Subject: Syringe for gas chromatograph injections

Hello,

We supply test laboratories that inject liquid samples into gas chromatographs, by hand and by autosampler. We need a reusable 10 µl microlitre syringe with a fixed needle, about 50,000 a year. We want to pay no more than €15 each.

A full 10 µl charge must be delivered within 1%, and an operator must be able to set a dose by eye to a quarter of a microlitre. Less than 1 µl may stay behind in the needle. The setting must hold when the syringe is turned either way up.

The inlet stands at 3 bar, and the autosampler empties a full charge in 0.6 s. Piercing the rubber septum takes about 3 N and drawing out about 2 N. The same septum is used many times, so the needle must not cut pieces out of it. The guides take a needle 0.63 mm across with 50 mm free, and our cleaning wire is 0.10 mm.

The autosampler's cradle holds a 6.5 mm round body. Its slot takes a finger rest 11.7 mm across and 2.7 mm thick, and its drive clamps a disc 7.8 mm across and 1.5 mm thick. The drive moves 54.1 mm for 10 µl. With a full charge drawn, there is 225 mm of room from needle tip to the far end.

Samples are in water, methanol, ethanol, acetone or hexane. Users take the syringe apart to wipe it, and dry it at up to 60 °C. On the bench it should not roll, and the scale should face up.

The maker is a laboratory glass shop with small lathes. It cannot grind anything round below 0.6 mm, and it has nobody to fit plungers to barrels one at a time.

Regards,
Purchasing, laboratory supplies

The designer's answer:

**What 10 µl in 54.1 mm demands**

The drive fixes the travel, so the bore follows: 10 mm³ / 54.1 mm is 0.185 mm², or 0.485 mm across. I make it 0.486 mm, because a piston with a little play delivers slightly less than the bore's full volume. Volume goes with the square of the diameter, so the 1% allowance is used up by a bore error of only 0.0024 mm. The bore is the part of the job that needs most care.

The hardest duty is the fast injection. Emptying 10 µl in 0.6 s is 16.7 µl/s. Through a needle 59 mm long with a 0.11 mm bore, water loses 128µLQ/πd⁴ = 2.7 bar. With 3 bar at the inlet, the barrel sees 5.7 bar. Ethanol, a fifth thicker, makes it 6.3 bar. I rate it at 7 bar.

**A piston this small**

A polymer-tipped piston would seal more tightly, but it means making and fitting a tip under half a millimetre across, 50,000 times a year. The €15 price argues against that. A bare metal wire in a close glass bore needs no separate seal, and the solvents do not attack it.

The wire is 0.483 mm, which leaves 0.003 mm of diametral play for a liquid film. At full charge 19 mm of wire is still in the parallel bore. At 3 bar, water then leaks πDh³p/12µL = 0.007 µl/s, with h the radial gap of 0.0015 mm and the wire centred; a wire lying to one side leaks up to 2.5 times as much.

The shop cannot fit pairs by hand. Each bore is therefore gauged and sorted in steps of 0.001 mm, and gets a wire from one of three grades: 0.482, 0.483 or 0.484 mm. The wire is bought ground to size, because it is below the shop's 0.6 mm limit. It is stainless spring steel 301, cut, ground square at the tip, lapped and passivated.

**Getting the bore into the glass**

Ordinary drawn capillary does not hold a thousandth of a millimetre, and honing a 0.486 mm hole over 70 mm long is not practical. Heavy borosilicate 3.3 capillary is instead shrunk under vacuum onto a lapped mandrel. The mandrel also forms the rear funnel, 1.4 mm wide, and draws out that way. The funnel runs into the bore over a 1 mm radius, so a cleaned wire finds its way back in.

The cradle asks for 6.5 mm outside. Bare glass of that size would leave the hand open to splinters if it split, so the glass is 6.0 mm and a clear FEP film, 0.25 mm thick and shrunk on, makes up the rest. It stops 0.3 mm short of the metal at each end, because epoxy needs bare glass. The glass wall is 2.8 mm, and hoop stress at 7 bar is about 0.7 MPa.

The scale has 51 lines, 1.08 mm apart, one every 0.2 µl. Quarter-microlitre lines would also meet the brief, but fifths read directly in decimals. Lines are long at even microlitres, medium at odd ones and short between. They are fired enamel on smooth glass, over an orange backing. The drawing shows them as marks 0.05 mm deep to place the print. No tool cuts them into the glass, since a score would start a crack.

The scale is printed twice, on opposite sides, because the syringe can come to rest either way up. The glass makes the bore look 0.7 mm wide, so the lines and backing of both scales stop 0.5 mm from its middle and leave it in view. Both lie on the same side of the bore, where the backing of one covers the other.

**A needle that wastes little and does not core**

Thin-walled tube with a 0.33 mm bore would hold 5 µl over 59 mm, half the charge. Capillary tube with a 0.11 mm bore holds 0.56 µl and still passes the 0.10 mm cleaning wire.

A bevel is easier to push in, but its heel can cut a plug from the septum. A cone 1.5 mm long, ending in a 0.3 mm flat, parts the rubber. The tube is 304, sawn, ground to 0.63 mm, coned on the lathe and electropolished.

**Fixing the needle and finding zero**

Glue alone would let the needle's end float and let epoxy creep into the bore. A 0.7 mm pocket is therefore diamond-drilled from the front, with the drill's 118° floor left in place. The needle's rim sits dry on that cone, which centres it at the zero line and stops the epoxy. A flared well, 1.8 mm at its mouth, feeds epoxy into the 0.035 mm gap. The bond is 6.4 mm long, so 3 N gives 3 / (π × 0.63 × 6.4) = 0.24 MPa.

The wire's tip meets the needle's inner end at zero. A button stopping on the flange would put the length errors of wire and barrel into the zero, and 0.5 mm of error leaves 0.09 µl behind. The stem therefore stays 2.4 mm clear of the flange.

**Metal at the two ends**

The nose cap closes the well and steadies the needle where it leaves the glass. Its conical seat centres on the barrel's chamfer. The flange carries the fingers and fits the holder's slot. Two flats, 9.5 mm apart, stop it rolling: to turn over, the flange must lift 1.1 mm. One lies behind each scale, so a scale faces up whichever flat the syringe is set down on.

Both are free-cutting C360 brass, turned from bar and nickel plated. They stay dry, so brass is acceptable and quick to machine.

**Pushing on a thin wire**

Fully drawn, 69 mm of plunger stands between the bore and the button. Taken as bare wire, EI is 190,000 × 0.00267 = 508 N·mm². It buckles at 20.2EI/L² = 2.1 N with the button held on the axis, and at 2.47EI/L² = 0.26 N if the button can sway. A fast injection of water needs 0.11 N of pressure force, about 0.01 N to shear the film and 0.01 to 0.05 N of rubbing. Ethanol is thicker and adds a little, so I allow 0.2 N.

A 0.8 mm sleeve of 304 tube stiffens the last 10.7 mm and gives the button something to grip. The button is C260 brass, because it is crimped and free-cutting brass may crack.

**Order of assembly**

1. Finish, print and wash the barrel, and grade its bore.
2. Shrink on the film, before any gluing because the heat would spoil the epoxy. Trim its ends with a brass blade, which cannot score the glass.
3. Seat the needle dry, hold it, and fill the well with epoxy.
4. Bond the nose cap to the glass and round the needle.
5. Bond the flange on its socket wall, centred by a pin, with a flat behind each scale. Cure.
6. Crimp the sleeve on the wire, then the button on the sleeve.
7. Feed in a plunger of the barrel's grade, then check zero, sliding force, leakage and delivered weight.

**Check against the brief**

- **Delivery within 1%:** to be tested by weighing. The film moves at half the wire's speed, so the mean of bore and wire areas counts: 9.93 to 10.02 µl across the grades, before leakage.
- **Dose set to a quarter microlitre:** met, with 0.2 µl lines.
- **Left in the needle:** met, 0.56 µl.
- **Setting holds either way up:** to be tested on every pair. The plunger weighs 0.0075 N, and a pair passes only from 0.01 N of rubbing.
- **3 bar inlet, 0.6 s injection:** up to 6.3 bar, with ethanol and a 0.11 mm needle bore, against a 7 bar rating. A bore under 0.105 mm would exceed it, so the tube's tolerance must be set to exclude that; bonds and leakage to be tested.
- **Septum, 3 N in and 2 N out:** the needle buckles at 12 N with its tip held by rubber or a guide, but at 1.5 N with the tip free. Met only when the tip is held. Freedom from coring is to be tested.
- **Needle, cleaning wire and autosampler sizes:** met, at the sizes given; the flange measures 11.7 mm across its round sides and 9.5 mm across the flats, so it must enter the slot the right way round.
- **Room at full charge:** met, 202.7 mm.
- **Solvents and 60 °C:** to be tested. The epoxy's limit is 70 °C.
- **Taking apart:** met; the plunger pulls straight out.
- **Bench:** rolling met, by the flats. Scale upward met, by the two scales: the syringe rests as well on one flat as on the other, and a single scale could end up underneath. That neither scale shows behind the other is to be checked on a printed barrel.
- **€15 at 50,000 a year:** not costed. The bare wire, sorted grades, stock tube and glued joints serve it; the film and the second scale add to the cost.

Some weak spots stay open. Inlet pressure pushes the wire with 0.055 N, more than the usual rubbing, so a finger or the drive must stay on the button, or the plunger can be blown out. Each newton behind a blocked needle makes 5.4 MPa, and a hard push can split the glass. That one I do not accept untested: before release, the film must be shown to keep splinters from the hand. Hexane is thinner than water and leaks faster, so delivery must be weighed with it too; if it falls short, the grades must be closer. A hairline of epoxy may meet the sample, so the syringe is not for halogenated solvents, and its bonds must not be soaked. There is no rear stop, so a careless pull takes the plunger out. I have to ask the buyer whether that will do, or whether to add a stop that users can remove for cleaning.

design.py (build123d, millimetres) builds the pieces and their assembly, and ends with product, the parts list, where each made piece names the folder of its shop programs. Its other words: bodies: what moves as one, the first standing still; joins: how the copies of a body hold; joints: a tree, each at 0 in the pose drawn; holds_by: the pair that keeps a setting, or hand, or load; stops: copies that meet at the end of a range; order: each copy with the way it comes from, and how far; show: about six seconds of the product at work; stands: false if it is held, hung or bolted down; comes_out: pulls right out; yearly: how many are made in a year; spec: the ratings, loads, sizes and flows of such a product.

FILE: design.py
"""10 µl microliter syringe with a fixed, cone-tipped needle and a plain wire plunger."""

from math import radians, tan

from build123d import *


# Every piece is built along z, from the needle toward the button.
# Graduation: each tick has its span in degrees round the barrel, downward from the reading side, and stops beside the bore.
# A second scale mirrors the first on the opposite side.
STROKE = 54.1  # 10 µl
DIVISIONS = 50  # of 0.2 µl
TICK_R = 0.2
TICK_DEPTH = 0.05
FINE_TICK = (-30, -10)
MEDIUM_TICK = (-50, -10)
LONG_TICK = (-80, -10)

# Barrel, with the zero line at z = 0
BODY_D = 6.5  # autosampler cradle, over the film
FILM_WALL = 0.25  # as shrunk
BARREL_D = BODY_D - 2 * FILM_WALL
BARREL_FRONT = -7
BARREL_REAR = 74.2  # inside the flange
BARREL_CHAMFER = 0.5  # centres the cap in front, and takes up the flange's spare glue behind
BORE_D = 0.486  # shrunk on a mandrel to ±0.001: with its wire it delivers 9.93 to 10.02 µl over the stroke
POCKET_D = 0.7  # for the needle, with its glue gap
POCKET_SLOPE = tan(radians(90 - 118 / 2))  # of the floor, which the drill's point leaves
WELL_D = 1.8  # leads the needle in dry, then holds the epoxy that wicks down round it
FUNNEL_D = 1.4  # fire-polished lead-in for the wire
FUNNEL_DEPTH = 0.8
THROAT_R = 1  # from the funnel into the bore

# Nose cap
CAP_D = 6.4
CAP_H = 2.2
CAP_CROWN_R = 8
CAP_EDGE_R = 1.8
CAP_HOLE_D = 0.8  # with a glue gap
CAP_LAP = 0.2  # its conical seat goes so far over the barrel's chamfer
BOND_LINE = 0.1  # of epoxy between brass and glass
SEAT_DEPTH = CAP_LAP + BOND_LINE
SEAT_D = BARREL_D - 2 * (BARREL_CHAMFER - CAP_LAP)
SEAT_FLOOR_D = SEAT_D - 2 * SEAT_DEPTH
CAP_AT = BARREL_FRONT + CAP_LAP - CAP_H

# Needle: 23 gauge, for septa and needle guides
NEEDLE_D = 0.63
NEEDLE_BORE_D = 0.11  # passes a 0.10 cleaning wire
NEEDLE_FREE = 50
NEEDLE_L = NEEDLE_FREE - CAP_AT
CONE_L = 1.5
CONE_TIP_D = 0.3
# The rim of its rear end is centred and seated by the pocket's conical floor, on the zero line
POCKET_END = (NEEDLE_D - POCKET_D) / 2 * POCKET_SLOPE
BORE_START = (NEEDLE_D - BORE_D) / 2 * POCKET_SLOPE

# Flange
FLANGE_D = 11.7
FLANGE_H = 2.7
FLANGE_FLATS = 9.5
FLANGE_CHAMFER = 0.2
SOCKET_D = BARREL_D + 2 * BOND_LINE
SOCKET_DEPTH = 1.9
FLANGE_HOLE_D = FUNNEL_D  # runs on into the glass without a ledge
FLANGE_FUNNEL_D = 2.4
FLANGE_AT = BARREL_REAR - SOCKET_DEPTH

# Film, against splinters: it stops short of the cap and the flange, which are glued to bare glass
FILM_GAP = 0.3
FILM_AT = CAP_AT + CAP_H + FILM_GAP
FILM_L = FLANGE_AT - FILM_GAP - FILM_AT

# Plunger, pushed home: the straight wire reaches from the needle to the floor of the button's hole
PLAY = 0.003  # ±0.001: each gauged bore gets a wire of its grade, and a liquid film seals the rest
WIRE_D = BORE_D - PLAY
WIRE_TIP_R = 0.05
SLEEVE_D = 0.8
SLEEVE_BORE_D = WIRE_D  # as crimped
SLEEVE_AT = 77.4
BUTTON_D = 7.8
BUTTON_H = 1.5
BUTTON_ROUND = 0.2
BUTTON_AT = 88.1
BUTTON_HOLE_D = SLEEVE_D  # as crimped by a ring punch, whose faint mark is left off
BUTTON_HOLE_DEPTH = 1
WIRE_L = BUTTON_AT + BUTTON_HOLE_DEPTH
SLEEVE_L = WIRE_L - SLEEVE_AT

AXIS_Z = FLANGE_D / 2
UP = (Align.CENTER, Align.CENTER, Align.MIN)


def ticks():
    """Place and span of each tick: long at even microlitres, medium at odd ones, fine between."""
    return [(i * STROKE / DIVISIONS, FINE_TICK if i % 5 else MEDIUM_TICK if i % 10 else LONG_TICK)
            for i in range(DIVISIONS + 1)]


def make_barrel():
    radius = BARREL_D / 2
    throat = (BORE_D / 2, BARREL_REAR - FUNNEL_DEPTH)
    with BuildPart() as barrel:
        with BuildSketch(Plane.XZ.rotated((0, 0, 180))) as section:
            Polygon((WELL_D / 2, BARREL_FRONT), (radius, BARREL_FRONT), (radius, BARREL_REAR), (FUNNEL_D / 2, BARREL_REAR),
                    throat, (BORE_D / 2, BORE_START), (POCKET_D / 2, POCKET_END),
                    (POCKET_D / 2, BARREL_FRONT + (WELL_D - POCKET_D) / 2), align=None)
            fillet(section.vertices().sort_by_distance((*throat, 0))[0], THROAT_R)
            chamfer(section.vertices().group_by(Axis.X)[-1], BARREL_CHAMFER)
        revolve(axis=Axis.Z)
        for start, end in (FINE_TICK, MEDIUM_TICK, LONG_TICK):
            for turn in (start, 180 - end):  # the scale, and its mirror image on the opposite side
                with BuildSketch(Plane.XZ.rotated((0, 0, turn))):
                    with Locations([(radius - TICK_DEPTH + TICK_R, z) for z, span in ticks() if span == (start, end)]):
                        Circle(TICK_R)
                revolve(axis=Axis.Z, revolution_arc=end - start, mode=Mode.SUBTRACT)
    return barrel.part


def make_film():
    with BuildPart() as film:
        Cylinder(BODY_D / 2, FILM_L, align=UP)
        Hole(BARREL_D / 2)
    return film.part


def make_needle():
    with BuildPart() as needle:
        with BuildSketch(Plane.XZ):
            Polygon((NEEDLE_BORE_D / 2, 0), (CONE_TIP_D / 2, 0), (NEEDLE_D / 2, CONE_L),
                    (NEEDLE_D / 2, NEEDLE_L), (NEEDLE_BORE_D / 2, NEEDLE_L), align=None)
        revolve(axis=Axis.Z)
    return needle.part


def make_nose_cap():
    with BuildPart() as cap:
        with BuildSketch(Plane.XZ) as section:
            Rectangle(CAP_D / 2, CAP_H, align=Align.MIN)
            with Locations((0, CAP_CROWN_R)):
                Circle(CAP_CROWN_R, mode=Mode.INTERSECT)
            fillet(section.vertices().group_by(Axis.X)[-1].sort_by(Axis.Y)[0], CAP_EDGE_R)
        revolve(axis=Axis.Z)
        with Locations((0, 0, CAP_H - SEAT_DEPTH)):
            Cone(SEAT_FLOOR_D / 2, SEAT_D / 2, SEAT_DEPTH, align=UP, mode=Mode.SUBTRACT)
        Hole(CAP_HOLE_D / 2)
    return cap.part


def make_flange():
    with BuildPart() as flange:
        Cylinder(FLANGE_D / 2, FLANGE_H, align=UP)
        chamfer(flange.edges().filter_by(GeomType.CIRCLE), FLANGE_CHAMFER)
        Box(FLANGE_FLATS, 2 * FLANGE_D, FLANGE_H, align=UP, mode=Mode.INTERSECT)
        Cylinder(SOCKET_D / 2, SOCKET_DEPTH, align=UP, mode=Mode.SUBTRACT)
        with Locations((0, 0, FLANGE_H)):
            CounterSinkHole(FLANGE_HOLE_D / 2, FLANGE_FUNNEL_D / 2, counter_sink_angle=90)
    return flange.part


def make_plunger_wire():
    with BuildPart() as wire:
        Cylinder(WIRE_D / 2, WIRE_L, align=UP)
        fillet(wire.edges().sort_by(Axis.Z)[0], WIRE_TIP_R)
    return wire.part


def make_stem_sleeve():
    with BuildPart() as sleeve:
        Cylinder(SLEEVE_D / 2, SLEEVE_L, align=UP)
        Hole(SLEEVE_BORE_D / 2)
    return sleeve.part


def make_button():
    with BuildPart() as button:
        Cylinder(BUTTON_D / 2, BUTTON_H, align=UP)
        fillet(button.edges().filter_by(GeomType.CIRCLE), BUTTON_ROUND)
        Cylinder(BUTTON_HOLE_D / 2, BUTTON_HOLE_DEPTH, align=UP, mode=Mode.SUBTRACT)
    return button.part


def on_axis(x):
    """Lays a piece along the syringe, its origin x from the zero line and its own x toward the reader."""
    return Location(Plane((x, 0, AXIS_Z), x_dir=(0, -1, 0), z_dir=(1, 0, 0)))


if __name__ == "__main__":
    assembly = Compound(children=[
        on_axis(0) * make_barrel(),  # Barrel-1
        on_axis(FILM_AT) * make_film(),  # Film-1
        on_axis(-NEEDLE_L) * make_needle(),  # Needle-1
        on_axis(CAP_AT) * make_nose_cap(),  # Nose cap-1
        on_axis(FLANGE_AT) * make_flange(),  # Flange-1
        on_axis(0) * make_plunger_wire(),  # Plunger wire-1
        on_axis(SLEEVE_AT) * make_stem_sleeve(),  # Stem sleeve-1
        on_axis(BUTTON_AT) * make_button(),  # Button-1
    ])

PULL_OUT = FLANGE_AT + FLANGE_H  # the wire's tip leaves the flange
DOSE = STROKE / 5  # 2 µl
RUB, BREAKAWAY = 0.02, 0.03  # N, of the wetted wire in its matched bore; a pair passes at 0.01 to 0.05
INLET = 0.06  # N, of 3 bar on the wire
SLOW, FAST = 0.01, 0.06  # N, to shear the film and move water through the needle at 20 and 100 mm/s
BARREL_BAR = 7  # over the 3 of the inlet and the 3 that a fast injection loses in the needle
BY_BUTTON = {"joint": "plunger.slide", "grip": "Button-1", "at": [BUTTON_AT + BUTTON_H / 2, 0, AXIS_Z], "hold": "Film-1",
             "source": "flow and pressure worked, rubbing guessed"}
BY_BARREL = {"grip": "Film-1", "at": [FLANGE_AT - 10, 0, AXIS_Z]}
SLIDING = [["Plunger wire-1", "Barrel-1"], "liquid film"]

product = {
    "name": "10 µl microliter syringe, fixed needle",
    "yearly": 50000,
    "pieces": {
        "Barrel": {"folder": "barrel", "material": "borosilicate glass 3.3", "finish": "clear #fa4610"},
        "Film": {"folder": "film", "material": "FEP", "finish": "clear"},
        # Needle and sleeve are hard-drawn tube; the grade's name carries no temper
        "Needle": {"folder": "needle", "material": "stainless steel 304", "finish": "stainless steel"},
        "Nose cap": {"folder": "nose_cap", "material": "brass C360", "finish": "nickel"},
        "Flange": {"folder": "flange", "material": "brass C360", "finish": "nickel"},
        "Plunger wire": {"folder": "plunger_wire", "material": "stainless spring steel 301", "finish": "stainless steel"},
        "Stem sleeve": {"folder": "stem_sleeve", "material": "stainless steel 304", "finish": "stainless steel"},
        "Button": {"folder": "button", "material": "brass C260", "finish": "nickel"},
    },
    "bodies": {
        "barrel": ["Barrel-1", "Film-1", "Needle-1", "Nose cap-1", "Flange-1"],
        "plunger": ["Plunger wire-1", "Stem sleeve-1", "Button-1"],
    },
    "joins": [
        ["Film-1", "Barrel-1", "crimp"],  # shrunk on with heat, it grips the glass all round
        ["Needle-1", "Barrel-1", "glue"],  # seated dry and held on the pocket's floor, which stops the epoxy short of the bore
        ["Nose cap-1", "Barrel-1", "glue"],
        ["Nose cap-1", "Needle-1", "glue"],
        ["Flange-1", "Barrel-1", "glue"],
        ["Stem sleeve-1", "Plunger wire-1", "crimp"],
        ["Button-1", "Stem sleeve-1", "crimp"],  # the ring punch slides over the sleeve and holds it square
    ],
    # There is no rear stop and no spring. Only the rubbing of the matched fit bears the plunger's 0.007 N;
    # against inlet pressure a finger or the autosampler's drive stays on the button.
    "joints": [{"name": "plunger", "type": "turn-slide", "on": "barrel", "moves": "plunger", "at": [0, 0, AXIS_Z], "axis": [1, 0, 0],
                "range": [0, PULL_OUT], "comes_out": True, "holds_by": ["Plunger wire-1", "Barrel-1"]}],
    "stops": [{"joint": "plunger.slide", "at": 0, "between": ["Plunger wire-1", "Needle-1"]}],
    "order": [
        {"put": ["Barrel-1"]},
        {"put": ["Film-1"], "from": [1, 0, 0], "travel": 85},
        {"put": ["Needle-1"], "from": [-1, 0, 0], "travel": 10},
        {"put": ["Nose cap-1"], "from": [-1, 0, 0], "travel": 55},
        {"put": ["Flange-1"], "from": [1, 0, 0], "travel": 10},
        {"group": "plunger", "steps": [
            {"put": ["Plunger wire-1"]},
            {"put": ["Stem sleeve-1"], "from": [1, 0, 0], "travel": 15},
            {"put": ["Button-1"], "from": [1, 0, 0], "travel": 5},
        ]},
        {"put": ["@plunger"], "from": [1, 0, 0], "travel": 80},
    ],
    "show": [
        {"move": {"plunger.slide": STROKE}, "seconds": 2.5},
        {"move": {"plunger.slide": DOSE}, "seconds": 2.5},
        {"move": {"plunger.slide": 0}, "seconds": 1},
    ],
    "stands": False,
    "spec": {
        "size": [148.6, FLANGE_FLATS, FLANGE_D],
        "grams": 9,
        "mates": [],
        "wetted": ["Needle-1", "Barrel-1", "Plunger wire-1"],  # and a hairline of the needle's epoxy, which is no piece
        "meets": ["water", "ethanol", "methanol", "acetone", "hexane"],
        "range_c": [5, 70],
        "bar": BARREL_BAR,
        "flows": [{"of": "water", "bar": BARREL_BAR, "in": [0.5 - NEEDLE_L, 0, AXIS_Z], "out": [STROKE - 1, 0, AXIS_Z],
                   "open": {"plunger.slide": STROKE}, "bore": 0.1}],
        "work": [{"drive": "plunger.slide", "by": "finger", "out": "plunger.slide", "travel": STROKE, "newtons": INLET}],  # the graduated part of the range
        "loads": [{"joint": "plunger.slide", "newtons": 1},
                  {"on": "Needle-1", "newtons": 3, "way": [1, 0, 0], "at": [-NEEDLE_L, 0, AXIS_Z]},
                  {"in": "Barrel-1", "bar": BARREL_BAR}],
        "acts": [
            {"act": "lift", "mate": "syringe", **BY_BARREL, "by": ["weight"], "source": "worked",
             "curve": [[0, 0], [1, 0.09], [50, 0.09]]},
            {"act": "draw sample", **BY_BUTTON, "from": 0, "to": STROKE, "by": SLIDING + ["suction"],
             "curve": [[0, BREAKAWAY], [1, RUB + SLOW], [STROKE, RUB + SLOW]]},
            {"act": "push down to the mark", **BY_BUTTON, "from": STROKE, "to": DOSE, "by": SLIDING + ["back pressure"],
             "curve": [[STROKE, BREAKAWAY], [STROKE - 1, RUB + SLOW], [DOSE, RUB + SLOW]]},
            {"act": "pierce septum", "mate": "septum", **BY_BARREL, "by": ["rubber of the septum"], "source": "guessed",
             "curve": [[0, 0], [3, 3], [5, 1.5], [NEEDLE_FREE, 1.5]]},
            {"act": "inject", **BY_BUTTON, "from": DOSE, "to": 0, "by": SLIDING + ["back pressure"],
             "curve": [[DOSE, BREAKAWAY + INLET], [DOSE - 1, RUB + INLET + FAST], [0.1, RUB + INLET + FAST], [0, 1]]},
            {"act": "withdraw from septum", "mate": "septum", **BY_BARREL, "by": ["rubber of the septum"], "source": "guessed",
             "curve": [[0, 1.8], [1, 1.5], [NEEDLE_FREE - 3, 1.5], [NEEDLE_FREE, 0]]},
            {"act": "pull plunger out", **BY_BUTTON, "from": 0, "to": PULL_OUT, "by": SLIDING,
             "curve": [[0, BREAKAWAY], [1, RUB], [BARREL_REAR - 10, RUB], [BARREL_REAR, 0], [PULL_OUT, 0]]},
            {"act": "refit plunger", **BY_BUTTON, "from": PULL_OUT, "to": 0, "by": SLIDING,
             "curve": [[PULL_OUT, 0], [BARREL_REAR, 0], [BARREL_REAR - 10, RUB], [0.1, RUB], [0, 1]]},
        ],
    },
}
